Kick-off: patrol robot for prison corridors

A prison service wants a robot that patrols the cell corridors at night, so that one officer can watch several wings. It stops at a cell, looks in, and links the inmate with the control room: pictures one way, speech both ways. We build it to order, wing by wing, about ten a year. Each is maintained with hand tools on site.

The building is fixed:
- Doorways are 800 mm clear, and the robot must turn round in a 1,300 mm corridor. Ramps go up to 1:10. Floors are level otherwise, and are mopped daily.
- Cell doors are on both sides. Their barred windows run from 1,300 to 1,500 mm above the floor, their food hatches from 650 to 800 mm.
- Markers may be fixed to ceilings or walls.

What it must do:
- Drive at 1 m/s, ramps included.
- See in at the window, and hold a second camera in front of the hatch, at least 350 mm out from the robot's side. That arm must also carry 1 kg at the camera, for a later sensor.
- Run 5 hours between charges at an average 150 W, on 24 V. It charges itself at a station that we design with it.

Limits:
- Height 1,750 mm at most, so that officers see over it. Mass 75 kg.
- It must not fall over when someone pushes steadily with 100 N at 1,350 mm height, on a level floor with the arm stowed.
- Anyone who catches the arm sideways should feel no more than 30 N at the camera before it gives way.
- It must stop for people in its path, and no single electrical fault may keep it driving.
- Taking off one cover must be enough to isolate the battery and to free a dead robot for pushing.

---

**What the corridor asks of the machine**

I estimate about 84 kg, above the 75 kg asked, so I size with 84 kg, or 824 N. On a 1:10 ramp the slope takes 82 N and rolling about 16 N. The other cases are the 100 N push at 1,350 mm and 1 kg on the outstretched arm.

**Turning in 1,300 mm, and keeping grip at a ramp's foot**

1. *Drive axle near the middle.* Two driven 200 mm wheels turn the robot on the spot. Its farthest corner, on the tail cover, is 557 mm from the axle's middle, so it sweeps 1,115 mm. With the axle 360 mm further back, the front corners would sweep about 1,660 mm.

2. *Rockers.* A middle axle needs castors before and behind. On a rigid chassis, at the foot of a 1:10 ramp, the front castors rise 29 mm and lift the drive wheels 16 mm off the floor. Springs would cure that, but let a tall body sway. So each drive wheel shares a milled 20 mm aluminium rocker with the front castor on its side, pivoted 150 mm ahead of the axle. The ramp's foot asks 5.7 − 1.7 = 4.0° of it; rubber buffers 14 mm thick stop it at 4.7°, where 12 mm would let a pushed body lean 6°. The tyres keep about 40% of the weight (estimate): 330 N, so the ramp needs a friction of 98/330 = 0.30, and somewhat more as the slope shifts weight to the rear castors.

3. *Drive.* The ramp takes 98 N × 0.1 m / 2 = 4.9 N m a wheel. A 150 W motor with a 25:1 gearbox is rated at 10 N m, and 3,000 rpm gives 1.26 m/s. Its spring-applied brake holds 1 × 25 = 25 N m. A jaw coupling drives a C45 axle in two 6004 bearings, so the gearbox carries no wheel load.

**A camera at the hatch, from a body that fits the door**

4. *Two-stage slide.* The arm needs 500 mm of stroke. A single stage would need 500 + 111 mm of rail for its guide blocks, and about 50 mm for end plates and pulley: some 660 mm, longer than the body's 652 mm width. Two stages of 250 mm stow across the deck within that width. A 12 × 5 ball screw moves the carriage, and a steel rope round two sheaves moves the beam as far again. The motor's peak of 170 N at the carriage would push with 85 N at the tip. A loaded stroke takes about 30 N at the carriage (estimate), so the controller caps the motor's current at 60 N: 60/2 = 30 N at the tip.

5. *Swivel.* A crossed roller ring, 50 × 80 × 13, lets the arm reach either side. The 20 W motor gives 0.064 N m × 300 × 0.68 = 13 N m; the slope asks about 3 N m (estimate). A slip hub set to 2 N m, before the 3:1 belt, yields at 6 N m, twice the slope's: 6/0.75 = 8 N at the camera at full stretch, and 6/0.25 = 24 N at the tilt axis drawn in. Set to 6 N m, it would take 18/0.25 = 72 N there. The camera, by then folded back to 0.1 m from the swivel's axis, takes 6/0.1 = 60 N.

6. *Camera pod.* It hangs to 690 mm, below the 807 mm deck, so it folds up before the arm draws in. Folded, 1 kg at 144 mm asks 1.4 N m, and the pod about 0.15; the servo is rated at 2.

**Seeing in at the window**

7. *Head.* It pans 90° each way, with the depth camera's lenses at 1,371 mm. A camera that reads ceiling tags stands on the shelf above it. The neck shaft runs in two 6004 bearings with centres 32 mm apart; 100 N on the head puts 100 × (196 + 32)/32 = 712 N on the upper one.

**A frame and skin for ten a year**

8. *Frame.* Four posts of 30 mm slotted aluminium profile join a 6 mm floor plate and a 5 mm deck plate, with two trays between. A welded frame would need a jig and machining after welding. The battery lies on the floor plate, to keep the weight low.

9. *Skin.* Skirt, body and waist are 3 mm ABS, vacuum-formed in halves; injection tools make no sense at this volume. Torso and head shells have bosses and undercuts, so they are printed in PA12, as are tail cover and service door.

10. *Wet floors.* Glued covers close the floor plate's windows, also the one under the battery, whose underside would else face the mop. Printed arches keep tyre spray out, and two fans draw filtered air up to slots in the chest.

**Stopping, charging and wiring**

11. *Stop circuit.* Two contactors in series feed the wheel and arm drivers. A two-channel relay opens both for a stop button, the brake release or the forward safety scanner.

12. *Energy.* 24 V × 40 Ah = 960 Wh; 960/150 = 6.4 h. Copper contacts at the rear take the charge.

13. *Cables.* Arm wires pass the swivel hub's 28 mm bore and an energy chain; head wires pass the neck shaft's 13 mm bore.

**Making**

- Milled: rockers, pivot blocks, riser, carriage, screw plates, nut block. Seats that must line up within a piece are bored in one set-up.
- Turned: axles, housings, hubs, wheels, spacers.
- Laser-cut: plates and trays; brackets, straps and head frame are also bent.
- Sawn: profile, beam, castor spacers, small blocks.
- Formed ABS: every half must draw off its tool, so the end arcs meet the seam with draft.
- Bought: gearmotors, castors, guides, ball screw, bearings, belts, servos, battery, sensors, computers.

**Assembly and service**

1. Glue the battery window's cover under the floor plate, and bolt posts and brackets to the plate; hang the rockers with their drives and front castors under it, then the rear castors.
2. Add arches, covers, dock contacts, fans and battery.
3. Fit rails and loaded trays, lower one first.
4. Build swivel and mast on the deck plate, and bolt it to the posts.
5. Fit neck, harnesses, deck panel and collar.
6. Fit arm, then head.
7. Close the shells last, so that they come off with arm and head in place.

The battery comes out sideways, once tail cover, service door, a torso half, the body half under it, a lower side rail and the battery's straps are off.

**Check against the brief**

- Doorway 800 mm: met, 652 mm with the arm stowed.
- Turning in 1,300 mm: met on size, 1,115 mm; that the scanners' fields allow it is to be tested.
- Height 1,750 mm: met, about 1,580 mm at the antennas.
- Mass 75 kg: missed, about 84 kg by estimate. Four castors, the rockers and a second scanner are the price of grip and safety.
- 1 m/s and 1:10 ramps: met on torque and speed; grip on a wet ramp is to be tested.
- Window: met on height and reach, lenses at 1,371 mm, both sides. The picture through the tinted visor at night is to be tested.
- Hatch: met, lens at 710 mm and about 440 mm out. With the pod plumb, the cover's tip stands some 34 mm ahead of the lens; tilted fully out, the pod's tip leads by about 50 mm and can touch the hatch.
- 1 kg at the camera: met on torque, 1.6 of 2 N m at the tilt servo, the tightest drive. A mount for the later sensor is still to be designed.
- 5 hours at 150 W: met, 6.4 h from a new battery, and 5 h until it has faded to 750/960 = 78%; then it must be replaced.
- Charging itself: to be tested. The robot has contacts and a docking sensor; the station is still to be designed.
- Mopped floors: missed as long as three cable ways in the floor plate stay open, and to be tested once they are booted.
- Pictures and speech: to be tested in a noisy wing.
- 100 N push: to be tested. With the centre of mass about 25 mm ahead of the axle, a forward push above 824 × 0.125/1.22 = 84 N leans the body onto its buffers. Those 4.7° carry the centre of mass, some 0.5 m up (estimate), about 31 mm ahead, so it should tip forward at 824 × (0.265 − 0.031)/1.35 = 143 N. Sideways it should stand 824 × 0.22/1.35 = 134 N. A sudden shove is harsher.
- Arm gives way below 30 N: 8 N at full stretch, by the hub's setting, to be tested. Missed drawn in: 24 N at the tilt axis, 250 mm out, but 60 N at the folded camera. Along its stroke the arm pushes with 30 N at most, by the motor's cap; that a loaded stroke runs within it is to be tested. Missed from above: nothing yields when someone leans on it.
- Stopping for people: ahead, to be tested. In reverse, missed: no safety-rated sensor watches there.
- Single fault: missed, and to be validated once mended. Either contactor alone cuts the wheels' supply, but the wires to and from the pair share one plug on the power board, where a short would bypass both. The two small servos hang on one halt line.
- One cover: met. Breaker and brake-release knob lie behind the front service door, held by four screws.
- Hand tools on site: not shown for every part. Screws and nuts hold covers, battery, electrical units and drives; pressed bearings and glued tyres would have to come as spare units, and a stand for work under the floor plate has to be worked out.

**Next**

The model that follows lacks these changes; all of them hold up its release.

1. Wire the second contactor straight to the drivers, apart from the live lead and with the arm's fuse. The power board's plugs, the leads' ways and the fuse's holder have to be worked out.
2. Put a safety scanner at the tail, into the stop circuit. Give both scanners a shorter field, let in only at a safely monitored creep speed, for turning in the corridor and for docking; charger and wall must stay out of it at scan height.
3. Give the beam and its cover a hinge that holds 1 kg but folds, at a load to be worked out, before the robot tips at about (824 × 0.22 − 30)/0.58 = 261 N on the cover's end. The 30 N m is the weight of the outstretched arm with its 1 kg, from the slope's 3 N m at 1:10. Guard the folded camera against hands; the guard's shape has to be worked out round the energy chain.
4. Boot the cable ways; the boots' lips have to be worked out to suit the wires and the rockers' swing.
5. Ask the buyer whether 84.5 kg, scanner included, will do.

design.py (build123d, millimetres) builds the pieces and their assembly, and ends with product, the parts list, where each made piece names the folder of its shop programs. Its other words: bodies: what moves as one, the first standing still; joins: how the copies of a body hold; joints: a tree, each at 0 in the pose drawn; stops: copies that meet at the end of a range; loops: pins that close a linkage; couples: gears, screws, belts and cables; rolls: how it runs on the floor; cables: drawn only; order: each copy with the way it comes from, and how far; show: about six seconds of the product at work; along: threaded on before the wire is fixed; yearly: how many are made in a year; spec: the ratings, loads, sizes and flows of such a product; drives: what moves each axis; tools: tool points with their payload; unit: two parts of one bought reducer or screw; harnesses: wires and cables with their ends, holds and runs, cut to length. Part 1 of 5:

FILE: design.py
"""Prison corridor patrol robot. +Y is the way of travel; the origin lies on the floor under the drive axle."""
import math
from functools import cache

from build123d import *


# ---------------------------------------------------------------- sizes of the skin
WALL, SEAM, BOND = 3, 0.5, 0.15  # shell wall, half a seam's gap, glue line
REAR_Y, FRONT_Y, END_R = -455, 462, 1650  # plan of the base: two end arcs, two side arcs, four corners
END_SHIFT = 20  # skirt, body and waist are formed in halves, whose end arcs meet the seam with draft
HALF_WIDTH, WIDEST_Y, SIDE_R = 326, 60, 4000
REAR_CORNER_R, FRONT_CORNER_R, FRONT_CORNER_GROWTH = 125, 150, 112
SKIRT_Z, BODY_Z, RIM_Z, TOP_Z = 64, 160, 783, 804
TUMBLEHOME, RIM_BEVEL = 28, 24  # how far the wall leans in up to the rim; width of the rim's bevel
FLAP = [(-250, SKIRT_Z, 60), (-90, 32, 60), (125, 32, 20), (165, SKIRT_Z, 20)]  # y, z, radius: the skirt drops beside the wheel
RECESS, RECESS_BEVEL, RECESS_LIP = 13, 22, 6
WAIST = [(-40, 382, 0), (300, 382, 900), (560, 372, 12), (640, 294, 12), (932, 300, 48), (897, 638, 48), (330, 680, 900), (-40, 680, 0)]  # run from the rear seam, z, radius
WAIST_END_Y, WAIST_LAP = 245, 8
DOCK_ROOM = [(-40, 250, 0), (90, 250, 0), (90, 368, 10), (-40, 368, 0)]  # run, z, radius: the waist clears the dock block
SLOT = [(-40, 465, 0), (500, 465, 40), (548, 483, 10), (548, 499, 7), (-40, 499, 0)]  # run, z, radius
HATCH = [(-40, -325, 0), (200, -325, 80), (200, 355, 130), (-40, 355, 0)]  # x, y, radius: opening under deck and torso
GUARD_SLOT = [(-40, 99, 0), (90, 99, 8), (90, 125, 8), (-40, 125, 0)]  # x, z, radius: in the skirt's nose
SERVICE_WAY = [(-40, 290, 0), (120, 290, 15), (120, 580, 15), (-40, 580, 0)]  # x, z, radius: in the body's front
DOOR_LAP, DOOR_T, DOOR_SCREWS, DOOR_NUT = 26, 2, [(134, 320), (134, 550)], (20, 1.2, 7, 6)
CONTACT_L, CONTACT_H, CONTACT_D, CONTACT_Z = 120, 14, 26, (302, 340)
DOCK_WINDOW, DOCK_WINDOW_Z = (122, 48, 10), 244
TAIL = [(548, 108, -400), (596, 124, -532), (632, 146, -538), (TOP_Z + WALL, 141, -510)]  # z, half width, y of the corners
TAIL_BULGE, TAIL_ROOT_Y = 14, -362
DECK_Z = TOP_Z + WALL
DECK = [(0, -360, 0), (222, -356, 75), (250, -105, 4), (270, -95, 4), (272, 96, 12), (215, 100, 0)]  # x, y, radius
DECK_PAD, DECK_PAD_T = [(60, -380, 0), (280, -380, 0), (280, -152, 0), (115, -211, 150), (60, -213, 6)], 2  # x, y, radius: the deck rises on both sides of a lane
BACK_FOOT_Y, BACK_ANGLE, FOOT_R, SHOULDER_R, SHOULDER_Z = 143, 77, 45, 52, 1150
FOOT_HALF, SHOULDER_HALF, NOTCH_HALF, NOTCH_Z = 215, 170, 66, 1100
TORSO = [(780, 219, 247, 252, 407), (880, 205, 232, 262, 408), (980, 190, 212, 269, 405), (1080, 175, 188, 273, 394), (1180, 163, 166, 276, 376)]  # z, x at the back, widest x, its y, front y
CHEST = [(400, 1010, 150), (420, 900, 0)]  # y, z, radius: fall of the shoulder toward the chest
NECK_Y, NECK_D, COLLAR_Z, HEAD_Z = 305, 145, 1170, 1215
COLLAR = [(985, 112, 111), (1080, 134, 113), (COLLAR_Z, 150, 110)]  # z, half width, half depth
COLLAR_RIM = 2.5  # its tongue ends in a rim, where it would run out to a feather edge
BEACON_X, BEACON_Y, BEACON_D, BEACON_H = 268, 196, 70, 68
HEAD_TURN, HEAD_HALF, HEAD_FULLNESS, HEAD_CENTRE = 63, 162, 3.4, (8, 1350)
HEAD = [(-30, 1499), (40, 1491), (102, 1462), (140, 1402), (151, 1330), (144, 1268), (114, 1227), (55, 1217), (-5, 1215), (-56, 1227),
        (-86, 1280), (-106, 1350), (-114, 1420), (-109, 1470), (-80, 1494)]  # y, z: side outline, face toward +Y
BAND_HALF, BAND_SPLAY, BAND_TAPER = 100, 3, 4  # the black band widens toward the face and narrows toward the crown
VISOR_Y, VISOR_WALL = 25, 2
EAR = [(-78, 1436, 12), (-64, 1345, 150), (-28, 1264, 45), (80, 1258, 16), (86, 1325, 60), (28, 1420, 70)]  # y, z, radius
EAR_GROOVE, EAR_WINDOW, EAR_WINDOW_AT = 8, (84, 32), (-8, 1358)
BEZEL_DEPTH = 1.8  # of the ear bezel's seat
TRIM = [(-81, 1439, 6), (-66, 1346, 2), (-54, 1346, 2), (-52, 1416, 14), (-22, 1418, 2), (-20, 1429, 2)]
ANTENNA_AT, ANTENNA_SEAT_X, ANTENNA_H = (-65, 1424), 156, 158
BAR_Z, BAR_H, BAR = 1293, 42, [(0, 177), (70, 172), (128, 153), (158, 116), (164, 70)]  # x, y of the light bar's outer face
COVER_Y, COVER_HALF, COVER_ROOT_X, COVER_TIP_X = -90, 115, -320, -800
COVER_Z, COVER_EAVE_Z, COVER_EAVE_IN, COVER_TOP_Z, HOOD_Z, HOOD_X = 886, 936, 9, 946, 814, -738

# ---------------------------------------------------------------- sizes of the frame and running gear
FLOOR_Z, FLOOR_T, DECK_PLATE_T, TRAY_T = 167, 6, 5, 3
FLOOR_TOP, DECK_PLATE_Z = FLOOR_Z + FLOOR_T, TOP_Z - WALL - DECK_PLATE_T
PROFILE, PROFILE_THREAD, POST_X, POST_Y = 30, (8, 22), 165, (-190, 250)  # 30 x 30 profile with slot 8
POSTS = [(side * POST_X, y) for side in (1, -1) for y in POST_Y]
FRAME_WASHER = (24, 2)  # ISO 7093 M8: it carries each rail screw's preload past the lips of the post's slot
TRAY_Z, TRAY_HALF, TRAY_SCREW_X = (420, 600), 235, 130
TRAY_WAYS, SMALL_WAY, DECK_WAY = ([(0, POST_Y[0] + 36), (0, POST_Y[1] - 36)], 240, 38), ([(0, -62)], 24, 36), ([(0, 250)], 200, 56)  # cable ways: centres, width, length
SHEET, BRACKET_W, BRACKET_FOOT, BRACKET_LEG, BRACKET_BOLT, BRACKET_SCREW, PAIR = 4, 40, 50, 63, 18, 57, 24
BRACKET_RUNS, BRACKET_DEPTH, BLOCK_RUNS, SHELL_BLOCK = (128, 480, 945, 1285), WALL + 0.2, (570, 850), (30, 40, 15)
SONAR_Z, SONAR_D = 246, 16
WHEEL_D, WHEEL_W, RIM_D, TRACK, WHEEL_WEB, WHEEL_BOSS = 200, 50, 170, 570, 7, 44
AXLE_Z, GEAR_X, ROCKER_T, ROCKER_R, ROCKER_SWING = WHEEL_D / 2, 150, 20, 46, 4.69
GEAR_PILOT, GEAR_CIRCLE, GEAR_SHAFT, HOUSING_CIRCLE, CAP_CIRCLE = 40, 52, 14, 76, 50  # 60 frame planetary gearbox
B6004, B708, B686, RING = (20, 42, 12), (8, 22, 7), (6, 13, 5), (50, 80, 13)  # bore, outside, width
SHAFT_FIT, SEAT_FIT = 0.01, 0.02  # interference of bearing rings: k5 on shafts, N7 in aluminium; miniature bearings take half
JOURNAL_PLAY = 0.01  # g6: the ball screw's far end slides in its bearing as the riser warms and cools
RING_PROUD, PAIR_PROUD = 0.15, 0.3  # the swivel's split outer ring and the ball screw's paired bearings stand out of their seats, so that deck plate and cap clamp them
COUPLING_X, COUPLING_L, SPIDER_L, BEARING_GAP, SPACER, HUB_L = 155, 24, 10, 20, 8, 22
HOUSING_X, AXLE_X = GEAR_X + ROCKER_T, COUPLING_X + COUPLING_L + SPIDER_L
BEARING_X = AXLE_X + COUPLING_L + 4
HOUSING_END = BEARING_X + 2 * B6004[2] + BEARING_GAP
HUB_X, GEAR_KEY_X, HUB_PLAY = HOUSING_END + SPACER, COUPLING_X + COUPLING_L / 2, 0.02
WHEEL_WASHER, TORSO_WASHER, SMALL_WASHER = (35, 5), (18, 1.6), (7, 0.5)  # DIN 6340 M12, ISO 7093 M6 and ISO 7089 M3: outside, thickness
SMALL_KEY, WHEEL_KEY, KEYWAY_TOP = (5, 22, 3), (6, 16, 3.5), 12.8  # DIN 6885 A: width, length, depth in the shaft; the hub's keyway, from the axis
CASTOR_X, CASTOR_Y, CASTOR_H, CASTOR_D, CASTOR_TRAIL, CASTOR_PLATE, CASTOR_HOLES = 214, 325, 125, 100, 35, 84, 64
# Each side's drive wheel and front castor share a rocker, so that all six wheels bear without springs: 40% of the weight on the tyres, 34% in front and 26% behind
PIVOT_Y, PIVOT_Z, PIVOT_L, PIVOT_THREAD, PIVOT_WASHER = 150, 126, 120, (10, 16), (20, 2)  # ISO 7379 shoulder screw 12 x 120; ISO 7089 M10
PIVOT_BUSH, BUSH_FLANGE, PIVOT_PLAY = (12, 14, 17), (20, 1), 0.2  # ISO 3547 flanged bush: bore, outside, length
PIVOT_BLOCK, PIVOT_SCREWS, PIVOT_PILOT, PIVOT_CIRCLE, PIVOT_FLANGE = (40, 55, 15), 24, 20, 36, (46, 6)
PIVOT_GAP = BUSH_FLANGE[1] + PIVOT_PLAY
PIVOT_X, PIVOT_TUBE_L = GEAR_X - PIVOT_GAP - PIVOT_BLOCK[2], PIVOT_L - 2 * (PIVOT_BLOCK[2] + PIVOT_GAP)
PIVOT_BLOCK_X = (PIVOT_X, PIVOT_X + PIVOT_L - PIVOT_BLOCK[2])
CARRIER_T, CARRIER_SCREWS, ROCKER_NOSE, ROCKER_BUFFER, ROCKER_BUFFER_SPAN = 8, (-30, 0, 30), 20, (30, 14), 140
BATTERY, BATTERY_Y, BATTERY_TRAY_T, STRAP_PITCH, STRAP_BOLT_X = (180, 330, 170), -100, 1.5, 180, 109
BATTERY_WINDOW, TRAY_SETBACK = (140, 270), 3  # the floor plate's window; the tray's cut edge lies so far behind its rim, out of a hand's reach
STRAP_T, STRAP_PAD, PAD_ROOM = 2, (20, 25), 4  # the foam is 6 thick, and drawn as the straps squeeze it
FAN_AT, FAN, FAN_HOLES, FILTER_T = (70, 320), 80, 71.5, 8  # 80 mm fan
FLOOR_WINDOW, FLOOR_WINDOWS, FLOOR_COVER_T = 90, [(52, 175), (52, -330), (195, 335)], 1
WHEEL_ROOM, ARCH_R, ARCH_WALL, ARCH_SCREWS = (254, 94), 122, 1.5, 120  # inner x and half length of the tyre's notch
MOTOR_WAY, GUARD_WAY, RELEASE_AT = (45, 88), (0, 325), (0, 262)
DOCK_BLOCK, DOCK_Y, DOCK_SCREWS, DOCK_SENSOR_SCREWS, CONTACT_SLEEVE_D, CONTACT_WASHER = (140, 182, 25), -444, 80, 32, 8, (10, 1)
SCANNER_Y = -390
GUARD_Y, GUARD, GUARD_SCREWS, GUARD_Z = 410, 80, 64, 112  # the safety scanner that looks ahead: place, width, screws, height of its scan

# ---------------------------------------------------------------- sizes of the arm
SWIVEL_Y, SWIVEL_CIRCLE, HUB_CIRCLE, HUB_PILOT, HUB_BORE, PULLEY_CIRCLE = -145, 98, 54, 40, 28, 39
SWIVEL_HOUSING_H, SWIVEL_MOTOR_X, MOTOR_PILLAR, MOTOR_PLATE_T, STOP_CIRCLE = 28, 108, 60, 4, 74
MOTOR_PLATE_Z = DECK_PLATE_Z - MOTOR_PILLAR - MOTOR_PLATE_T
BED_Z, BED_T, BED_X, RISER = 811, 8, (-280, 180), (15, 30)
BED_TOP = BED_Z + BED_T
BED = [(-288, -135, 4), (-215, -135, 10), (-200, -192, 8), (196, -192, 6), (196, 22, 3), (125, 22, 6), (110, -20, 8), (-288, -20, 4)]
SLIDE_Y, RAIL_SPAN, STROKE = -68, 66, 250
RAIL, RAIL_PITCH, GUIDE_H, GUIDE_BLOCK, GUIDE_HOLES = (12, 8), 25, 13, (35, 27, 10), (15, 20)  # MGN12 rail and MGN12C block
GUIDE_STEEL = 21.7  # the MGN12C block's steel body between its plastic end caps, which is all that the limit sensors see
BED_RAIL_L, CARRIAGE_RAIL_L, RISER_SCREWS, CROSSING_X = 445, 370, (-245, -95, 55, 155), 110
RISER_FLOOR, RAIL_SHOULDER, END_DOWEL, END_DOWEL_SEAT = 3, 2, (5, 14), 7
DOWEL_SLOT_W, DOWEL_SLOT_TRAVEL = 5.04, 1  # one dowel locates each screw plate, and the other clocks it in a slot
RAIL_Z = BED_TOP + RISER[1]
CARRIAGE_Z, CARRIAGE_T, CARRIAGE_X, CARRIAGE_W = RAIL_Z + GUIDE_H, 10, (-525, -147), 100
LOWER_BLOCKS, UPPER_BLOCKS, SHEAVE_X, SHEAVE_D, ROPE_D = (-256, -180), (-490, -432), (-502, -168), 50, 1.5
SHEAVE_BORE, SHEAVE_THROW, SHEAVE_W, ROPE_SLEEVE_D = 14, 2, 10, 5  # the sheaves run on eccentrics, which take up 16 mm of rope
BEAM_Z, BEAM, BEAM_X = CARRIAGE_Z + CARRIAGE_T + GUIDE_H, (100, 20, 4), (-772, -326)
SHEAVE_Z, ROPE_Y, ROPE_CLAMP, CLAMP_X = CARRIAGE_Z + CARRIAGE_T / 2, -123, (16, 20, 19.5), (-212, -458)
SCREW_Z, SLIDE_MOTOR, END_PLATE_T, NOSE_PLATE_T, STEADY_X = 843, (3, 862), 16, 8, 135
NUT_X, NUT_BLOCK, BUFFER, BEAM_STOP = -236, (40, 36, 24), (16, 11), (20, 30, 8)
BELT_TAKE_UP, SCREW_SLOT = 3, 4.3  # slots of slide motor and neck servo: travel, and width for M3
BEAM_STOP_X, LIMIT_LEAD = sum(UPPER_BLOCKS) / 2, 1  # the limit sensors switch so far ahead of the buffers
BUFFER_X = (NUT_X - BUFFER[0] / 2, NUT_X + NUT_BLOCK[2] + STROKE + BUFFER[0] / 2)
BEAM_BUFFER_X = (BEAM_STOP_X - (BEAM_STOP[0] + BUFFER[0]) / 2, BEAM_STOP_X + STROKE + (BEAM_STOP[0] + BUFFER[0]) / 2)
LIMIT_X = (LOWER_BLOCKS[0] - GUIDE_STEEL / 2 + LIMIT_LEAD, LOWER_BLOCKS[1] + GUIDE_STEEL / 2 + STROKE - LIMIT_LEAD)
TERMINAL_BLOCK, TERMINAL_TIER, TERMINAL_X = (56, 30, 22), (56, 16, 42), -14
CHAIN_Y, CHAIN_X, CHAIN_BEND_X, CHAIN_LINKS, CHAIN_PITCH, CHAIN_W, CHAIN_H = -177, -138, -48, 22, 25, 22, 14
TILT_AT, POD_D, POD_L, COVER_SCREWS, COVER_WALL, COVER_PILLAR = (-750, -165, 862), 38, 172, (-345, -570, -720), 2, 55
COVER_RIB, COVER_RIB_X, SPACER_RING = (140, 8), (-490, -610), (5.5, 1)
OUTRIGGER = (40, 80, 23)  # width, reach, leg

# ---------------------------------------------------------------- sizes of neck and head frame
MAST_X, NECK_PLATE_Z, NECK_PLATE_T, NECK_CIRCLE, RING_CIRCLE, NECK_PILLAR = 75, 1110, 6, 68, 116, 50
NECK_TOP = NECK_PLATE_Z + NECK_PLATE_T
NECK_STACK, NECK_SHAFT_Z, NECK_SERVO_Y, HEAD_FRAME_Z, HEAD_CIRCLE = 2 * B6004[2] + BEARING_GAP, 1076, NECK_Y - 63, 1228, 42
TORSO_SCREW_Z, BUTTON_X, BUTTON_Y, BUTTON_Z, PEDESTAL_Z = (845, 1000), 90, 406, (890, 960), 809
UPRIGHT_Y, FRAME_FRONT_Y, SHELF_Z = -32, 92, 1392
SHELL_SCREWS, CAP_SCREWS, BAR_SCREW_X = [(64, 1268), (64, 1325)], [(86, 1280), (86, 1335)], 122  # x, z
PANEL_SCREWS = [(x, y) for x in (-110, 150) for y in (-175, -40)]
FLANGE_SCREWS, TAIL_SCREWS = [(240, -290), (250, 122), (50, 372)], [(40, -376), (105, -374)]  # all clear of the deck panel

# Bought units with two fixing ears: size, and sockets on top (kind, x, y, and a turn if any)
UNITS = {
    "Wheel driver": ((150, 80, 32), {"supply": ("XT60", 55, -22), "can": ("JST XH 3", -55, -22), "right": ("MR30", 20, 24), "left": ("MR30", -20, 24),
                                     "right_sense": ("Micro-Fit 2x5", 50, 24), "left_sense": ("Micro-Fit 2x5", -50, 24)}),
    "Arm driver": ((110, 60, 26), {"supply": ("XT30", 42, 14), "can": ("JST XH 3", -42, 14), "swivel": ("Micro-Fit 2x4", 30, -16), "slide": ("Micro-Fit 2x4", 0, -16)}),
    "Contactor": ((50, 45, 52), {"main": ("ferrule", -8, 0), "coil": ("JST XH 4", 16, 0)}),
    "Safety relay": ((45, 95, 60), {"power": ("pluggable 3.81 8", 0, 32), "guard": ("pluggable 3.81 4", 0, -6, 90), "inputs": ("pluggable 3.81 8", 0, -32)}),
    "Breaker": ((50, 70, 42), {"line": ("ferrule", 0, 22), "load": ("ferrule", 0, -22)}),
    "Converter": ((70, 110, 36), {"in": ("JST VH 2", 15, -40), "out": ("JST VH 2", 15, 40)}),
    "Computer": ((140, 190, 55), {"power": ("Micro-Fit 2x1", -50, -80), "lan": ("RJ45", -20, -80), "usb": ("USB-A", 12, -80), "audio": ("JST PH 2", 36, -80), "header": ("JST PH 4", 56, -80)}),
    "Network switch": ((80, 60, 26), {"power": ("JST XH 2", -25, 18), "a": ("RJ45", -22, -14), "b": ("RJ45", 22, -14), "c": ("RJ45", 22, 16)}),
    "Speaker": ((80, 34, 90), {"in": ("JST XH 4", 0, 0)}),
    "Video encoder": ((100, 58, 20), {"power": ("JST PH 2", 36, -19), "lan": ("JST PH 4", -36, -19), "lamp": ("JST PH 2", 0, 20), "depth": ("JST PH 4", 18, 20), "tag": ("JST PH 4", -18, 20),
                                      "corridor": ("JST PH 4", 0, 0), "right": ("JST PH 4", 40, 2), "left": ("JST PH 4", -40, 2)}),
    "Radio": ((76, 44, 12), {"power": ("JST PH 2", -26, 10), "base": ("JST PH 4", -24, -10), "lan": ("JST PH 4", 26, 10)}),
}
SOCKET_H = 7
SOCKETS = {"XT90": (22, 11), "XT60": (16, 9), "XT30": (11, 6), "MR30": (14, 6), "ferrule": (22, 9), "RJ45": (14, 14), "USB-A": (14, 7), "JST VH 2": (9, 9), "JST XH 2": (8, 6), "JST XH 3": (10, 6),
           "JST XH 4": (13, 6), "JST PH 2": (6, 5), "JST PH 3": (8, 5), "JST PH 4": (10, 5), "JST XH 6": (18, 6), "Micro-Fit 2x1": (5, 8), "Micro-Fit 2x4": (14, 8),
           "Micro-Fit 2x5": (17, 8), "pluggable 3.81 4": (17, 8), "pluggable 3.81 8": (32, 8)}  # mouth: along the row, across
POWER_BOARD, INTERFACE_BOARD, BOARD_T, BOARD_MARGIN, BOARD_LIFT = (150, 90), (130, 90), 1.6, 5, 12
POWER_BOARD_AT, INTERFACE_BOARD_AT, BREAKER_AT = (0, 20), (0, 135), (-60, 310)
LOWER_UNITS = [("Wheel driver", 0, 135), ("Arm driver", 0, -85), ("Contactor", 165, 20), ("Contactor", 165, 100), ("Safety relay", 175, -85), ("Breaker", *BREAKER_AT), ("Converter", -165, -30)]
UPPER_UNITS = [("Computer", 138, -15), ("Computer", -138, -15), ("Network switch", 0, 10)]
SPEAKER_Y = 335

PITCH = {3: 0.5, 4: 0.7, 5: 0.8, 6: 1, 8: 1.25, 10: 1.5}
CLEAR = {3: 3.4, 4: 4.5, 5: 5.5, 6: 6.6, 8: 9}

# ---------------------------------------------------------------- sketch helpers
UP = (Align.CENTER, Align.CENTER, Align.MIN)
DOWN = (Align.CENTER, Align.CENTER, Align.MAX)
CUT, KEEP = Mode.SUBTRACT, Mode.INTERSECT
SIDES = (1, -1)
QUARTER = Plane((0, 0, 0), x_dir=(1, 1, 0), z_dir=(1, -1, 0))  # faces the rear corner; the waist is trimmed from here
FRONT_QUARTER = Plane((0, 0, 0), x_dir=(-1, 1, 0), z_dir=(1, 1, 0))  # faces the front corner; the front openings are trimmed from here


def corner_edges(corners, grow=0):
    """Lines and arcs through corners (x, y, radius) that run anticlockwise, moved outward by grow."""
    points = [Vector(c[0], c[1]) for c in corners]
    ways = [(b - a).normalized() for a, b in zip(points, points[1:] + points[:1])]
    turns = []
    for k, (point, corner) in enumerate(zip(points, corners)):
        come, go = ways[k - 1], ways[k]
        angle = math.atan2(come.cross(go).Z, come.dot(go))
        point += (come + go).cross(Vector(0, 0, 1)) * (grow / (1 + come.dot(go)))
        r = corner[2] if len(corner) > 2 else 0
        r += grow if r and angle > 0 else 0
        leg = r * math.tan(abs(angle) / 2)
        turns.append((point - come * leg, point + (go - come).normalized() * (math.hypot(r, leg) - r) if r else None, point + go * leg))
    edges = []
    for (start, middle, end), following in zip(turns, turns[1:] + turns[:1]):
        if middle is not None:
            edges.append(Edge.make_three_point_arc(start, middle, end))
        edges.append(Edge.make_line(end, following[0]))
    return edges


def rounded(corners, grow=0):
    """The face inside corners (x, y, radius)."""
    face = Face(Wire(corner_edges(corners, grow)))
    return face if face.normal_at().Z > 0 else -face


def both_sides(corners):
    """A right half's corners, and their mirror image."""
    return [c for c in corners if c[0]] + [(-c[0], *c[1:]) for c in reversed(corners) if c[0]]


def grid(x, y, at=(0, 0)):
    return [(at[0] + i * x / 2, at[1] + j * y / 2) for i in (SIDES if x else (0,)) for j in (SIDES if y else (0,))]


def circle_of(count, d, start=0, at=(0, 0)):
    turns = [math.radians(start + 360 * k / count) for k in range(count)]
    return [(at[0] + d / 2 * math.cos(a), at[1] + d / 2 * math.sin(a)) for a in turns]


def prism(plane, face, start, end):
    """A face drawn on the plane, extruded from start to end along the plane's normal."""
    with BuildPart() as part:
        with BuildSketch(plane.offset(start)):
            add(face)
        extrude(amount=end - start)
    return part.part


def mirrored(piece):
    with BuildPart() as part:
        add(piece)
        mirror(about=Plane.YZ, mode=Mode.REPLACE)
    return part.part


# ---------------------------------------------------------------- outer bodies
def lean(z):
    return (max(z - BODY_Z, 0) / (RIM_Z - BODY_Z)) ** 2


def plan(z, inset=0, half=True):
    """The base's outline at height z."""
    d = inset + TUMBLEHOME * lean(z)
    with BuildSketch() as sketch:
        with Locations((-END_SHIFT, REAR_Y + END_R)):
            Circle(END_R - d)
        with Locations((-END_SHIFT, FRONT_Y - END_R)):
            Circle(END_R - d, mode=KEEP)
        with Locations(Location((HALF_WIDTH - SIDE_R, WIDEST_Y), 180)):
            Circle(SIDE_R - d, mode=KEEP)
        split(bisect_by=Plane.YZ)
        fillet(sketch.vertices().sort_by(Axis.X)[2:].sort_by(Axis.Y)[0], REAR_CORNER_R - d)
        fillet(sketch.vertices().sort_by(Axis.X)[2:].sort_by(Axis.Y)[-1], FRONT_CORNER_R + FRONT_CORNER_GROWTH * lean(z) - d)
        if not half:
            mirror(about=Plane.YZ)
    return sketch.sketch


@cache
def foot_line():
    line = Wire(plan(BODY_Z).edges().sort_by(Axis.X)[1:])
    return line, line.position_at(0).Y < 0


def on_skin(run, z, depth=0):
    """A plane on the base's skin, so far along from the rear seam: x runs on, y is up and z points outward."""
    line, forward = foot_line()
    t = max(run, 0) / line.length
    point, way = (line.position_at(t), line.tangent_at(t)) if forward else (line.position_at(1 - t), -line.tangent_at(1 - t))
    out = Vector(way.Y, -way.X)
    return Plane(point + way * min(run, 0) - out * (depth + TUMBLEHOME * lean(z)) + Vector(0, 0, z), x_dir=way, z_dir=out)


def from_quarter(corners, depth):
    """Corners (run, z, radius) as they are seen on QUARTER."""
    return [(round(QUARTER.to_local_coords(on_skin(run, z, depth).origin).X), z, r) for run, z, r in corners]


def on_front(x, z, depth=0):
    """A plane on the base's front, whose z points outward."""
    r = END_R - depth - TUMBLEHOME * lean(z)
    out = Vector(x + END_SHIFT, math.sqrt(r * r - (x + END_SHIFT) ** 2))
    return Plane(out + Vector(-END_SHIFT, FRONT_Y - END_R, z), z_dir=out / r + Vector(0, 0, TUMBLEHOME * (lean(z + 0.5) - lean(z - 0.5))))


def front_opening(corners):
    """An opening (x, z, radius) in the base's front, as it is seen on FRONT_QUARTER."""
    return rounded([(round(FRONT_QUARTER.to_local_coords(on_front(x, z).origin).X), z, r) for x, z, r in reversed(corners)])


@cache
def tub(inset):
    """The right half of the base as a solid, before bevel and recess."""
    with BuildPart() as part:
        for k in range(4):
            z = BODY_Z + (TOP_Z + 10 - BODY_Z) * k / 3
            with BuildSketch(Plane.XY.offset(z)):
                add(plan(z, inset))
        loft()
    return part.part


def recess_cutter(wall):
    """The bevel round the waist, carried on through the skin both ways."""
    slope = RECESS_BEVEL / RECESS
    rings = []
    for depth in (RECESS + 6, -4):
        edges = corner_edges(WAIST, (RECESS - depth) * slope + wall * math.hypot(1, slope))
        spots = [[e @ (k / (n := 3 + int(e.length / 20))) for k in range(4 + int(e.length / 20))] for e in edges]
        rings.append([[on_skin(p.X, p.Y, depth).origin for p in row] for row in spots])
    flat = lambda ring, level: [[p + QUARTER.z_dir * (level - p.dot(QUARTER.z_dir)) for p in row] for row in ring]
    curve = lambda row: Edge.make_spline(row, parameters=[k / (len(row) - 1) for k in range(len(row))])
    return Solid.make_loft([Wire([curve(row) for row in ring]) for ring in (flat(rings[0], 0), *rings, flat(rings[1], 560))], ruled=True)


def creases(half):
    """A half shell's sharp edges, but for those at its seam and its foot."""
    normals = {}
    for face in half.faces():
        for edge in face.edges():
            normals.setdefault(edge, []).append(face.normal_at(edge @ 0.5))
    return [e for e, (a, b) in normals.items() if a.get_angle(b) > 8 and (e @ 0.5).X > 0.1 and (e @ 0.5).Z > BODY_Z + 1]


@cache
def body_form(wall=0):
    """The right half of the black body; with a wall, the room inside it."""
    rise = TOP_Z - RIM_Z
    with BuildPart() as bevel:
        for z, level in ((BODY_Z - 10, RIM_Z - 3 * rise), (RIM_Z - 3 * rise,) * 2, (TOP_Z - wall,) * 2):
            with BuildSketch(Plane.XY.offset(z)):
                add(plan(RIM_Z, (RIM_BEVEL * (level - RIM_Z) + wall * math.hypot(rise, RIM_BEVEL)) / rise))
        loft(ruled=True)
    with BuildPart() as recess:
        add(recess_cutter(wall))
        add(tub(RECESS + wall), mode=CUT)
    with BuildPart() as part:
        add(tub(wall))
        add(bevel.part, mode=KEEP)
        add(recess.part, mode=CUT)
        fillet([e for e in creases(part.part) if e.center().Z < RIM_Z - 20 and tub(wall + RECESS / 2).is_inside(e @ 0.5)], 8 + wall)
        fillet(creases(part.part), 16 - wall)
    return part.part


BACK_SLOPE = math.radians(BACK_ANGLE)
BACK = Plane((0, BACK_FOOT_Y, DECK_Z), x_dir=(1, 0, 0), z_dir=(0, -math.sin(BACK_SLOPE), math.cos(BACK_SLOPE)))  # the white back's outer face
BACK_LENGTH = (SHOULDER_Z - DECK_Z) / math.sin(BACK_SLOPE)
FOOT_LEG, SHOULDER_LEG = FOOT_R * math.tan(BACK_SLOPE / 2), (SHOULDER_R + WALL) * math.tan(BACK_SLOPE / 2)


def back_y(z):
    return BACK_FOOT_Y + (z - DECK_Z) / math.tan(BACK_SLOPE)


CREST_Y = back_y(SHOULDER_Z) + SHOULDER_LEG + 8  # the white panel ends here


@cache
def torso_form(wall=0):
    """The black torso; with a wall, the room inside it."""
    with BuildPart() as part:
        for z, back_x, wide_x, wide_y, front_y in TORSO:
            a, b = wide_x - wall, front_y - wide_y - wall
            right = [(back_x - wall - (wide_x - back_x) * 0.4, back_y(z) - 20), (a, wide_y), (0.8 * a, wide_y + 0.66 * b), (0.42 * a, wide_y + 0.95 * b)]
            points = [*right, (0, wide_y + b), *((-x, y) for x, y in reversed(right))]
            with BuildSketch(Plane.XY.offset(z)):
                with BuildLine():
                    add(Edge.make_spline([Vector(p) for p in points], parameters=[0, 1.3, 2.4, 3.4, 4.4, 5.4, 6.4, 7.5, 8.8]))
                    Line(points[-1], points[0])
                make_face()
        loft()
        low = TORSO[0][0] - 20
        side = [(back_y(low), low), (CHEST[1][0], low), *CHEST[::-1], (CREST_Y + 42, SHOULDER_Z, 60), (back_y(SHOULDER_Z), SHOULDER_Z, SHOULDER_R + WALL)]
        add(prism(Plane.YZ, rounded(side, -WALL - BOND - wall), -300, 300), mode=KEEP)
    return part.part


@cache
def collar_form(wall=0):
    with BuildPart() as part:
        for z, a, b in COLLAR:
            with BuildSketch(Plane((0, NECK_Y, z - wall))):
                Ellipse(a - wall, b - wall)
        loft()
        fillet(part.edges().sort_by(Axis.Z)[-1], 12 - wall)
    return part.part


@cache
def head_form(wall=0):
    """The head about its pan axis: the side outline, shrinking toward each ear. With a wall, what lies so far under the skin."""
    centre = Vector(HEAD_CENTRE)
    outline = Edge.make_spline([Vector(p) for p in HEAD], periodic=True)
    spots = [(outline @ (k / 28) - centre, (outline % (k / 28)).cross(Vector(0, 0, 1))) for k in range(28)]
    radius = sum(p.length for p, _ in spots) / len(spots)
    rings = []
    for degrees in range(-84, 85, 12):
        c, s = math.cos(math.radians(degrees)), math.sin(math.radians(degrees))
        reach = (c ** HEAD_FULLNESS + abs(s) ** HEAD_FULLNESS) ** (-1 / HEAD_FULLNESS)
        normal = Vector(math.copysign(abs(s) ** (HEAD_FULLNESS - 1), s) / HEAD_HALF, c ** (HEAD_FULLNESS - 1) / radius).normalized()
        points = [centre + p * (c * reach) + inward * (wall * normal.Y) for p, inward in spots]
        x = HEAD_HALF * s * reach - wall * normal.X
        rings.append(Wire([Edge.make_spline([Vector(x, p.X, p.Y) for p in points], periodic=True, parameters=list(range(len(points) + 1)))]))
    return Solid.make_loft(rings)


BAND_EDGE = Plane((BAND_HALF, *HEAD_CENTRE), z_dir=(1, -math.tan(math.radians(BAND_SPLAY)), math.tan(math.radians(BAND_TAPER))))


@cache
def cover_form(wall=0):
    """The arm's cover, about its own middle line: a crowned lid that deepens to a hood at the tip."""
    half, low = COVER_HALF - wall, HOOD_Z - 20
    with BuildPart() as part:
        with BuildSketch(Plane.YZ.offset(COVER_TIP_X - 20)) as section:
            with BuildLine():
                eave = (half - COVER_EAVE_IN, COVER_EAVE_Z - wall)
                Polyline((-eave[0], eave[1]), (-half, COVER_Z + 20), (-half - 4, low), (half + 4, low), (half, COVER_Z + 20), eave)
                ThreePointArc(eave, (0, COVER_TOP_Z - wall), (-eave[0], eave[1]))
            make_face()
            fillet(section.vertices().group_by(Axis.Y)[-1], 9 - wall)
            fillet(section.vertices().group_by(Axis.Y)[1], 60)
        extrude(amount=COVER_ROOT_X - COVER_TIP_X + 40)
        side = [(COVER_TIP_X - 3, low - 10), (COVER_ROOT_X + 12, low - 10), (COVER_ROOT_X - 4, COVER_TOP_Z + 10), (COVER_TIP_X + 28, COVER_TOP_Z + 10), (COVER_TIP_X, COVER_Z - 20, 100)]
        add(prism(Plane.XZ, rounded(side, -wall), -150, 150), mode=KEEP)
        fillet([e for e in part.edges() if e.bounding_box().size.X < 100 and e.bounding_box().max.Z > low + 1], 6 - wall)
    return part.part


def tail_form(wall=0):
    """The faceted tail cover, before it is fitted to the body."""
    with BuildPart() as part:
        for k, (z, half, y) in enumerate(TAIL):
            half, y = half - wall, y + wall
            with BuildSketch(Plane.XY.offset(z + wall * (1, 0.8, 0, -1)[k])):
                with BuildLine():
                    Polyline((-half, y), (-half, TAIL_ROOT_Y + wall), (half, TAIL_ROOT_Y + wall), (half, y))
                    ThreePointArc((half, y), (0, y - TAIL_BULGE), (-half, y))
                make_face()
        loft(ruled=True)
    return part.part


def bar_plan(inset=0):
    """All that lies behind the light bar's outer face."""
    points = [*((-x, y) for x, y in BAR[:0:-1]), *BAR]
    line = Edge.make_spline([Vector(p) for p in points])
    inner = [line @ (k / 16) + (line % (k / 16)).cross(Vector(0, 0, 1)) * inset for k in range(17)]
    ends = [inner[-1] - Vector(20, 4 + inset), inner[0] - Vector(-20, 4 + inset)]
    with BuildSketch() as sketch:
        with BuildLine():
            Spline(*inner)
            Polyline(inner[-1], *ends, inner[0])
        make_face()
    return sketch.sketch


# ---------------------------------------------------------------- features that many pieces share
def level(z):
    """A face that looks up."""
    return Plane.XY.offset(z)


def under(z, points):
    """Places on a face that looks down."""
    return [Location((x, y, z), (180, 0, 0)) for x, y in points]


def on(plane, points):
    return [plane.location * Pos(x, y) for x, y in points]


def facing(way, *points):
    return [Plane(p, z_dir=way).location for p in points]


def drill(places, d, depth):
    with Locations(*places):
        Cylinder(d / 2, depth, align=DOWN, mode=CUT)


def tap(places, d, depth, blind=False):
    drill(places, d, depth)
    if blind:
        drill(places, round(d - PITCH[d], 1), depth + 2 * PITCH[d])


def countersink(places, d, depth):
    """For an ISO 10642 head."""
    drill(places, CLEAR[d], depth)
    with Locations(*places):
        Cone(d / 2, 1.12 * d, 0.62 * d, align=DOWN, mode=CUT)


def boss(places, d, height):
    with Locations(*places):
        Cylinder(d / 2, height, align=UP)


def block(at, size, mode=Mode.ADD):
    """A box that stands on the point."""
    with Locations(at):
        Box(*size, align=UP, mode=mode)


def socket(place, kind):
    w, h = SOCKETS[kind]
    block(place * Pos(0, 0, -2), (w + 2, h + 2, SOCKET_H + 2))
    block(place * Pos(0, 0, 1), (w, h, SOCKET_H), CUT)
    block(place * Pos(0, 0, 1), (w - 3, 0.7, SOCKET_H - 2))


def steps(sizes, start=0):
    """Corners (radius, z) of diameters and lengths that follow one another."""
    corners = []
    for d, length in sizes:
        corners += [(d / 2, start), (d / 2, start + length)]
        start += length
    return corners


def section(outside, inside=0, lead_in=0.5, start=0):
    """Half section of a round piece from (diameter, length) steps; every edge that stands out has a lead-in."""
    length = sum(step[1] for step in outside)
    corners = [Vector(c) for c in steps(outside, start) + steps(inside if isinstance(inside, list) else [(inside, length)], start)[::-1]]
    points = []
    for before, here, after in zip(corners[-1:] + corners, corners, corners[1:] + corners[:1]):
        come, go = here - before, after - here
        sharp = lead_in and here.X and come.cross(go).Z > 0 and min(come.length, go.length) > 1.4 * lead_in
        points += [here - come.normalized() * lead_in, here + go.normalized() * lead_in] if sharp else [here]
    with BuildSketch(Plane.XZ) as sketch:
        Polygon(*points, align=None)
    return sketch.sketch


def round_piece(outside, inside=0, lead_in=0.5, start=0):
    with BuildPart() as part:
        revolve(section(outside, inside, lead_in, start))
    return part.part


def keyway(shaft_d, z, key):
    width, length, depth = key
    with BuildSketch(Plane((shaft_d / 2 - depth, 0, z), x_dir=(0, 0, 1), z_dir=(1, 0, 0))) as sketch:
        SlotOverall(length, width)
    extrude(sketch.sketch, amount=depth + 1, mode=CUT)


def k_factor(r, t):
    return 0.38 if r <= t else 0.43 if r <= 3 * t else 0.5


def allowance(angle, r, t):
    return math.radians(abs(angle)) * (r + k_factor(r, t) * t)


def square_bends(t, legs, ways):
    """Flat length, bends (start, angle, radius) and the flat y of each leg's outside corner, from the legs' outside lengths."""
    loss = 4 * t - allowance(90, t, t)
    starts = [sum(legs[:k]) - k * loss for k in range(len(legs))]
    return starts[-1] + legs[-1], [(start + leg - 2 * t, 90 * way, t) for start, leg, way in zip(starts, legs, ways)], starts


def folded(flat, t, bends):
    """A flat blank, bent along lines of constant y."""
    place, done = Location(), -2000
    with BuildPart() as part:
        for start, angle, r in [*bends, (2000, 0, 0)]:
            for face in flat.faces()[0].intersect(rounded([(-999, done), (999, done), (999, start), (-999, start)])).faces():
                add(place * Solid.extrude(face, (0, 0, t)))
            if angle:
                axis = Axis((0, start, t + r if angle > 0 else -r), (math.copysign(1, angle), 0, 0))
                for edge in flat.faces()[0].intersect(Edge.make_line((-999, start, 0), (999, start, 0))).edges():
                    add(place * Solid.revolve(Face.extrude(edge, (0, 0, t)), abs(angle), axis))
                done = start + allowance(angle, r, t)
                place = place * Pos(axis.position) * Rot(angle, 0, 0) * Pos(-axis.position) * Pos(0, start - done)
    return part.part


# ---------------------------------------------------------------- shells and covers
RIGHT_OF_SEAM = Plane.YZ.offset(SEAM)
SKIRT_EDGE = [(-500, SKIRT_Z), *FLAP, (500, SKIRT_Z), (500, BODY_Z - 2 * SEAM), (-500, BODY_Z - 2 * SEAM)]
WAIST_DEPTH = RECESS + WALL + BOND
COVER_SIDE_CUT = [(HOOD_X - 12, HOOD_Z - 20), (COVER_ROOT_X + 40, HOOD_Z - 20), (COVER_ROOT_X + 40, COVER_Z), (HOOD_X, COVER_Z, 8)]  # x, z
COVER_ROOT_CUT = [(101, HOOD_Z - 20), (101, 916, 4), (-70, 916), (-70, 931, 4), (-101, 931, 4), (-101, HOOD_Z - 20)]  # y, z: higher where the chain goes in
COVER_TIP_CUT = [(TILT_AT[1] - COVER_Y + y, z, r) for y, z, r in both_sides([(27, HOOD_Z - 20, 0), (27, 836, 4)])]  # room for the pod


def skin_holes(z):
    return [place for run in BRACKET_RUNS for place in on(on_skin(run, z, -1 - TUMBLEHOME * lean(z)), grid(PAIR, 0))]


def dock_notches():
    """Openings at the rear seam (x, z, radius) for the contacts and the docking window."""
    sizes = [(CONTACT_L, CONTACT_H + 1, z, 4) for z in CONTACT_Z] + [(*DOCK_WINDOW[:2], DOCK_WINDOW_Z, 4)]
    return [[(-20, z - h / 2 - SEAM), (w / 2 + SEAM, z - h / 2 - SEAM, r), (w / 2 + SEAM, z + h / 2 + SEAM, r), (-20, z + h / 2 + SEAM)] for w, h, z, r in sizes]


def door_screws(depth):
    return [on_front(x, z).offset(-depth).location for x, z in DOOR_SCREWS]


def skirt_form(wall=0):
    return prism(Plane.XY, plan(BODY_Z, wall), -10, BODY_Z + 40)


@cache
def make_right_skirt():
    with BuildPart() as part:
        add(skirt_form())
        add(skirt_form(WALL), mode=CUT)
        add(prism(Plane.YZ, rounded(SKIRT_EDGE), SEAM, 400), mode=KEEP)
        add(prism(FRONT_QUARTER, front_opening(GUARD_SLOT), 0, 600), mode=CUT)
        drill(skin_holes(FLOOR_Z - BRACKET_SCREW), CLEAR[4], 8)
    return part.part


def make_left_skirt():
    return mirrored(make_right_skirt())


@cache
def make_right_body_shell():
    with BuildPart() as part:
        add(body_form())
        add(body_form(WALL), mode=CUT)
        add(prism(QUARTER, rounded(from_quarter(WAIST, RECESS), -RECESS_LIP), 0, 600), mode=CUT)
        add(prism(Plane.XY, rounded(HATCH), RIM_Z, DECK_Z), mode=CUT)
        add(prism(FRONT_QUARTER, front_opening(SERVICE_WAY), 0, 600), mode=CUT)
        add([prism(Plane.XZ, rounded(notch), 400, 500) for notch in dock_notches()], mode=CUT)
        split(bisect_by=RIGHT_OF_SEAM)
        drill(skin_holes(SONAR_Z), SONAR_D + 1, 8)
        drill(door_screws(-1), CLEAR[4], 8)
        countersink(on(level(TOP_Z), FLANGE_SCREWS), 3, WALL)
        drill(on(level(TOP_Z), TAIL_SCREWS), CLEAR[3], WALL)
    return part.part


def make_left_body_shell():
    return mirrored(make_right_body_shell())


def make_service_door():
    """It laps over the way to isolator, fuses, battery plug and brake release."""
    with BuildPart() as part:
        add(tub(-BOND - DOOR_T))
        add(prism(Plane.XZ, rounded(SERVICE_WAY, DOOR_LAP), -500, -400), mode=KEEP)
        add(tub(-BOND), mode=CUT)
        drill(door_screws(-4), CLEAR[4], 8)
        mirror(about=Plane.YZ)
    return part.part


def waist_openings():
    return [rounded(from_quarter(corners, WAIST_DEPTH)) for corners in (SLOT, DOCK_ROOM)]


@cache
def make_right_waist():
    """A band that laps behind the body shell all round."""
    low, high = min(c[1] for c in WAIST) - WAIST_LAP, max(c[1] for c in WAIST) + WAIST_LAP
    with BuildPart() as part:
        add(tub(WAIST_DEPTH))
        add(prism(Plane.XY, rounded([(BOND, -500), (400, -500), (400, WAIST_END_Y), (BOND, WAIST_END_Y)]), low, high), mode=KEEP)
        add(tub(WAIST_DEPTH + WALL), mode=CUT)
        add([prism(QUARTER, opening, 0, 600) for opening in waist_openings()], mode=CUT)
    return part.part


def make_left_waist():
    return mirrored(make_right_waist())


def make_tail_cover():
    with BuildPart() as part:
        add(tail_form())
        add(tail_form(WALL), mode=CUT)
        block((0, TAIL_ROOT_Y, 0), (400, 40, TOP_Z), CUT)
        split(bisect_by=Plane.YZ)
        add(Pos(0, -SEAM, 0) * body_form(), mode=CUT)
        countersink(on(level(DECK_Z), TAIL_SCREWS), 3, WALL)
        mirror(about=Plane.YZ)
    return part.part


def deck_panel_blank():
    foot = BACK_FOOT_Y - FOOT_LEG
    back = foot + allowance(BACK_ANGLE, FOOT_R, WALL)
    shoulder = back + BACK_LENGTH - FOOT_LEG - SHOULDER_LEG
    end = shoulder + allowance(BACK_ANGLE, SHOULDER_R, WALL) + 8
    notch = back - FOOT_LEG + (NOTCH_Z - DECK_Z) / math.sin(BACK_SLOPE)
    with BuildSketch() as flat:
        add(rounded(both_sides([*DECK, (FOOT_HALF, back + 2), (SHOULDER_HALF, shoulder - 2), (SHOULDER_HALF, end, 3), (NOTCH_HALF, end, 3), (NOTCH_HALF, notch, 5)])))
        with Locations((0, SWIVEL_Y)):
            Circle(36, mode=CUT)
        with Locations(*PANEL_SCREWS):
            Circle(CLEAR[4] / 2, mode=CUT)
    return flat.sketch, WALL, [(foot, BACK_ANGLE, FOOT_R), (shoulder, -BACK_ANGLE, SHOULDER_R)]


def make_deck_panel():
    return folded(*deck_panel_blank())


def make_deck_pad():
    with BuildPart() as part:
        with BuildSketch():
            add(rounded(both_sides(DECK)))
            add(rounded(DECK_PAD), mode=KEEP)
        extrude(amount=DECK_PAD_T)
    return part.part


@cache
def make_right_torso():
    beacon = (BEACON_X, BEACON_Y)
    with BuildPart() as inner:  # webs to the mast and the backing of the beacon's niche
        for z in TORSO_SCREW_Z:
            block((MAST_X + 87, NECK_Y + PROFILE / 2 + 3, z - 12), (200, 6, 24))
        boss([Pos(*beacon, TOP_Z - 5)], BEACON_D + 16, 160)
        add(torso_form(WALL / 2), mode=KEEP)
    with BuildPart() as part:
        add(torso_form())
        add(torso_form(WALL), mode=CUT)
        split(bisect_by=RIGHT_OF_SEAM)
        add(inner.part)
        with Locations((*beacon, PEDESTAL_Z)):
            Cone(20, BEACON_D / 2 - 2, 32, align=DOWN)
        buttons = [(BUTTON_X, BUTTON_Y, z) for z in BUTTON_Z]
        boss(facing((0, -1, 0), *buttons), 44, 18)
        drill(facing((0, 1, 0), *[(x, y - 5, z) for x, y, z in buttons]), 36, 30)
        drill(facing((0, 1, 0), *buttons), 22.3, 6)  # IEC 60947 22 mm control
        drill([Pos(*beacon, PEDESTAL_Z + 200)], BEACON_D + 10, 200)
        add(Pos(0, 0, SEAM) * body_form(), mode=CUT)
        add(prism(BACK, rounded(both_sides([(165, -30, 0), (135, 255, 25)])), -10, 1), mode=CUT)  # open behind the back panel
        add(prism(Plane.XY, rounded(both_sides([(62, 190, 0), (66, 245, 20), (105, 275, 15), (105, 335, 20), (45, 388, 30)])), NOTCH_Z - 5, COLLAR_Z), mode=CUT)
        with BuildSketch(Plane.XZ.offset(-370)):  # speaker slots
            with Locations(*[(22, 830 + 9 * k) for k in range(7)]):
                SlotOverall(32, 4)
        extrude(amount=-60, mode=CUT)
        with BuildSketch(Plane.XZ.offset(-335)):  # outlet of the cooling air
            with Locations(*[(146, 866 + 9 * k) for k in range(10)]):
                SlotOverall(44, 4)
        extrude(amount=-80, mode=CUT)
        seats = [(MAST_X, NECK_Y + PROFILE / 2 + 6, z) for z in TORSO_SCREW_Z]
        drill(facing((0, 1, 0), *seats), CLEAR[6], 6)
        drill(facing((0, -1, 0), *seats), 11, 100)  # way for screw and key through the chest
        countersink(under(TOP_Z + SEAM, grid(0, 30, (BEACON_X - 16, BEACON_Y))), 3, 6)
        drill(facing((1, 0, 0), (*beacon, PEDESTAL_Z + 9)), 16, 60)  # for the beacon's plug
    return part.part


def make_left_torso():
    return mirrored(make_right_torso())


def make_collar():
    panel = [(back_y(900), 900), (CREST_Y, 900), (CREST_Y, SHOULDER_Z), (back_y(SHOULDER_Z), SHOULDER_Z, SHOULDER_R + WALL)]
    with BuildPart() as part:
        add(collar_form())
        add(collar_form(4), mode=CUT)
        add(prism(Plane.YZ, rounded(panel, 0.3), -200, 200), mode=CUT)
        add(Pos(0, SEAM, 0.3) * torso_form(), mode=CUT)
        extrude(part.faces().filter_by(BACK), amount=COLLAR_RIM, dir=BACK.z_dir)
        drill([Pos(0, NECK_Y, COLLAR_Z)], 60, 4)
        drill(on(level(COLLAR_Z), circle_of(3, RING_CIRCLE, 90, (0, NECK_Y))), CLEAR[4], 4)
    return part.part


def make_neck_ring():
    height = HEAD_Z - COLLAR_Z - 2
    with BuildPart() as part:
        revolve(section([(NECK_D, height)], [(100, 5), (NECK_D - 12, height - 5)]))
        drill(on(level(5), circle_of(3, RING_CIRCLE, 90)), CLEAR[4], 5)
    return part.part


def band_of(solid):
    """What lies between the two white caps."""
    edge = BAND_EDGE.offset(-SEAM / 2)
    other = Plane((-edge.origin.X, edge.origin.Y, edge.origin.Z), z_dir=(-edge.z_dir.X, edge.z_dir.Y, edge.z_dir.Z))
    with BuildPart() as part:
        add(solid)
        split(bisect_by=edge, keep=Keep.BOTTOM)
        split(bisect_by=other, keep=Keep.BOTTOM)
    return part.part


def make_head_shell():
    screws = facing((0, 1, 0), *[(side * x, UPRIGHT_Y, z) for x, z in SHELL_SCREWS for side in SIDES])
    with BuildPart() as posts:
        with Locations(*screws):
            Cylinder(6, 100, align=DOWN)
        add(head_form(WALL / 2), mode=KEEP)
    with BuildPart() as lips:  # they locate the visor, and the light bar holds it
        for side in SIDES:
            block((side * 55, VISOR_Y - 2, HEAD_Z - 10), (30, 16, 320))
        add(head_form(VISOR_WALL + 0.3), mode=KEEP)
        add(head_form(5), mode=CUT)
    with BuildPart() as part:
        add(band_of(head_form()))
        add(head_form(WALL), mode=CUT)
        split(bisect_by=Plane.XZ.offset(-VISOR_Y + BOND))
        add(posts.part)
        add(lips.part)
        with BuildSketch(level(HEAD_Z - 5)):
            with Locations((0, 20)):
                SlotOverall(76, 36, rotation=90)
        extrude(amount=15, mode=CUT)
        drill(screws, 2.8, 14)
    return part.part


LAMP_HOLE, LAMP_HOLE_D = facing((0, 1, 0), (0, BAR[0][1], BAR_Z)), 12  # for the light's plug


def make_visor():
    with BuildPart() as part:
        add(band_of(head_form()))
        add(head_form(VISOR_WALL), mode=CUT)
        split(bisect_by=Plane.XZ.offset(-VISOR_Y), keep=Keep.BOTTOM)
        drill(LAMP_HOLE, LAMP_HOLE_D, 45)
    return part.part


def on_ear(face, top, bottom):
    """A layer of the right ear's skin under a face, between two depths."""
    with BuildPart() as part:
        add(prism(Plane.YZ, face, 105, 200))
        add(head_form(top), mode=KEEP)
        add(head_form(bottom), mode=CUT)
    return part.part


def ear_ring_face(grow=0):
    with BuildSketch() as sketch:
        add(rounded(EAR, grow))
        add(rounded(EAR, -EAR_GROOVE - grow), mode=CUT)
        add(rounded(TRIM, SEAM - grow), mode=CUT)
    return sketch.sketch


PANE_X, ANTENNA_NUT_X = HEAD_HALF - 3.5, ANTENNA_SEAT_X - 16
ANTENNA = facing((1, 0, 0), (ANTENNA_SEAT_X, *ANTENNA_AT))

@cache
def make_right_cap():
    with BuildPart() as inner:  # web to the frame, seats for pane, antenna and light bar
        block((128, UPRIGHT_Y - 5, 1270), (100, 10, 74))
        block((PANE_X + 2, EAR_WINDOW_AT[0], EAR_WINDOW_AT[1] - EAR_WINDOW[1] / 2 - 3), (10, EAR_WINDOW[0] + 6, EAR_WINDOW[1] + 6))
        boss(facing((1, 0, 0), (ANTENNA_NUT_X, *ANTENNA_AT)), 16, 30)
        boss(facing((0, 1, 0), (BAR_SCREW_X, 108, BAR_Z)), 12, 50)
        add(head_form(2), mode=KEEP)
    with BuildPart() as part:
        add(head_form())
        split(bisect_by=BAND_EDGE.offset(SEAM / 2))
        add(head_form(WALL), mode=CUT)
        add(inner.part)
        add(on_ear(ear_ring_face(0.3), -1, BEZEL_DEPTH), mode=CUT)
        for x, less in ((PANE_X, -0.4), (PANE_X - 4, 6)):
            with BuildSketch(Plane.YZ.offset(x)):
                with Locations(EAR_WINDOW_AT):
                    RectangleRounded(EAR_WINDOW[0] - less, EAR_WINDOW[1] - less, 2)
            extrude(amount=20, mode=CUT)
        drill(ANTENNA, 6.5, 20)  # SMA bulkhead
        drill(facing((1, 0, 0), (ANTENNA_NUT_X, *ANTENNA_AT)), 12, 10)
        drill(facing((0, 1, 0), *[(x, UPRIGHT_Y, z) for x, z in CAP_SCREWS]), 2.8, 10)
        drill(facing((0, 1, 0), (BAR_SCREW_X, 150, BAR_Z)), 2.8, 42)
    return part.part


def make_left_cap():
    return mirrored(make_right_cap())


@cache
def make_right_ear_bezel():
    return on_ear(ear_ring_face(), -1, BEZEL_DEPTH - BOND)


def make_left_ear_bezel():
    return mirrored(make_right_ear_bezel())


@cache
def make_right_antenna_mount():
    with BuildPart() as part:
        add(prism(Plane.YZ, rounded(TRIM), 105, 200))
        add(head_form(-2.5), mode=KEEP)
        with Locations(*ANTENNA):
            Cylinder(8, 25, align=DOWN)
        add(head_form(-0.1), mode=CUT)
        drill([ANTENNA[0] * Pos(0, 0, 10)], 13, 10)
        drill(ANTENNA, 6.5, 20)
    return part.part


def make_left_antenna_mount():
    return mirrored(make_right_antenna_mount())


def make_ear_pane():
    with BuildPart() as part:
        with BuildSketch():
            RectangleRounded(*EAR_WINDOW, 2)
        extrude(amount=3)
    return part.part


STRIP, BAR_SEAT_Y = (16, 5), 141  # height and depth of the light's channel; where the bar's screws bear


def make_light_bar():
    with BuildPart() as channel:
        block((0, 100, BAR_Z - STRIP[0] / 2), (400, 300, STRIP[0]))
        add(prism(Plane.XY, bar_plan(STRIP[1]), BAR_Z - 20, BAR_Z + 20), mode=CUT)
    with BuildPart() as bezels:
        add(prism(Plane.YZ, rounded(EAR, SEAM), -200, 200))
        add(head_form(-1.3), mode=KEEP)
    with BuildPart() as part:
        add(prism(Plane.XY, bar_plan(), BAR_Z - BAR_H / 2, BAR_Z + BAR_H / 2))
        fillet(part.edges().sort_by(SortBy.LENGTH)[-2:], 4)
        add(channel.part, mode=CUT)
        add(head_form(-0.25), mode=CUT)
        add(bezels.part, mode=CUT)
        screws = facing((0, 1, 0), *[(side * BAR_SCREW_X, BAR_SEAT_Y + 30, BAR_Z) for side in SIDES])
        drill(screws, 8, 30)
        drill(screws, 3.8, 60)
        drill(LAMP_HOLE, LAMP_HOLE_D, 45)
    return part.part


STRIP_SOCKET = (Plane((0, BAR[0][1] - STRIP[1] + 1, BAR_Z), x_dir=(1, 0, 0), z_dir=(0, -1, 0)).location, "JST PH 2")


def make_light_strip():
    with BuildPart() as part:
        with BuildSketch(level(BAR_Z)):
            add(bar_plan(1.5))
            add(bar_plan(STRIP[1] - BOND), mode=CUT)
            split(bisect_by=Plane.XZ.offset(-BAR[-1][1] - 16), keep=Keep.BOTTOM)
        extrude(amount=STRIP[0] / 2 - 0.2, both=True)
        line = bar_plan(2.5).edges().sort_by(SortBy.LENGTH)[-1]
        for k in range(2, 23):
            point, across = line @ (k / 24), (line % (k / 24)).cross(Vector(0, 0, 1))
            boss(facing(across * math.copysign(1, across.dot(point)), point + Vector(0, 0, BAR_Z)), 8, 2.2)
        socket(*STRIP_SOCKET)
    return part.part


def make_arm_cover():
    with BuildPart() as part:
        add(cover_form())
        add(cover_form(COVER_WALL), mode=CUT)
        split(bisect_by=level(HOOD_Z))
        add(prism(Plane.XZ, rounded(COVER_SIDE_CUT), -150, 150), mode=CUT)
        add(prism(Plane.YZ, rounded(COVER_ROOT_CUT), COVER_ROOT_X - 20, COVER_ROOT_X + 20), mode=CUT)
        add(prism(Plane.YZ, rounded(COVER_TIP_CUT), COVER_TIP_X - 20, COVER_TIP_X + 20), mode=CUT)
        drill([Pos(x, 0, COVER_TOP_Z + 1) for x in COVER_SCREWS], CLEAR[4], 6)
    return part.part


# ---------------------------------------------------------------- frame
def station(run, depth, z):
    """A level place behind the skirt, with +y pointing outward."""
    skin = on_skin(run, BODY_Z, depth)
    return Plane((skin.origin.X, skin.origin.Y, z), x_dir=-skin.x_dir).location


def both_stations(runs, depth, z):
    right = [station(run, depth, z) for run in runs]
    return right + [Location((-p.position.X, p.position.Y, z), (0, 0, -p.orientation.Z)) for p in right]


BRACKETS = both_stations(BRACKET_RUNS, BRACKET_DEPTH + BRACKET_FOOT, FLOOR_TOP)
SONAR_BRACKETS = [place * Pos(0, -0.8, 0) for place in BRACKETS]
BLOCKS = both_stations(BLOCK_RUNS, WALL + BOND + SHELL_BLOCK[1] - 10, FLOOR_TOP)
BRACKET_BOLTS = [tuple((place * Pos(*p)).position)[:2] for place in BRACKETS for p in grid(PAIR, 0, (0, BRACKET_BOLT))]
BLOCK_SCREWS = [tuple(place.position)[:2] for place in BLOCKS]
STRAP_BOLTS = grid(2 * STRAP_BOLT_X, STRAP_PITCH, (0, BATTERY_Y))
FANS = grid(2 * FAN_AT[0], 0, (0, FAN_AT[1]))
FAN_SCREWS = [(x + side * FAN_HOLES / 2, y + side * FAN_HOLES / 2) for x, y in FANS for side in SIDES]
DOCK_BOLTS = grid(DOCK_SCREWS, 0, (0, DOCK_Y + 15))
REAR_CASTORS = grid(2 * CASTOR_X, 0, (0, -CASTOR_Y))
CASTOR_BOLTS = [p for castor in REAR_CASTORS for p in grid(CASTOR_HOLES, CASTOR_HOLES, castor)]
PIVOT_BOLTS = [p for x in PIVOT_BLOCK_X for p in grid(0, PIVOT_SCREWS, (x + PIVOT_BLOCK[2] / 2, PIVOT_Y))]
ARCH_BOLTS = grid(0, ARCH_SCREWS, (WHEEL_ROOM[0] - 9, 0))
GUARD_BOLTS = grid(GUARD_SCREWS, 0, (0, GUARD_Y))
FLOOR_WAYS = ([*both_sides([MOTOR_WAY]), GUARD_WAY], *SMALL_WAY[1:])
MASTS = grid(2 * MAST_X, 0, (0, NECK_Y))
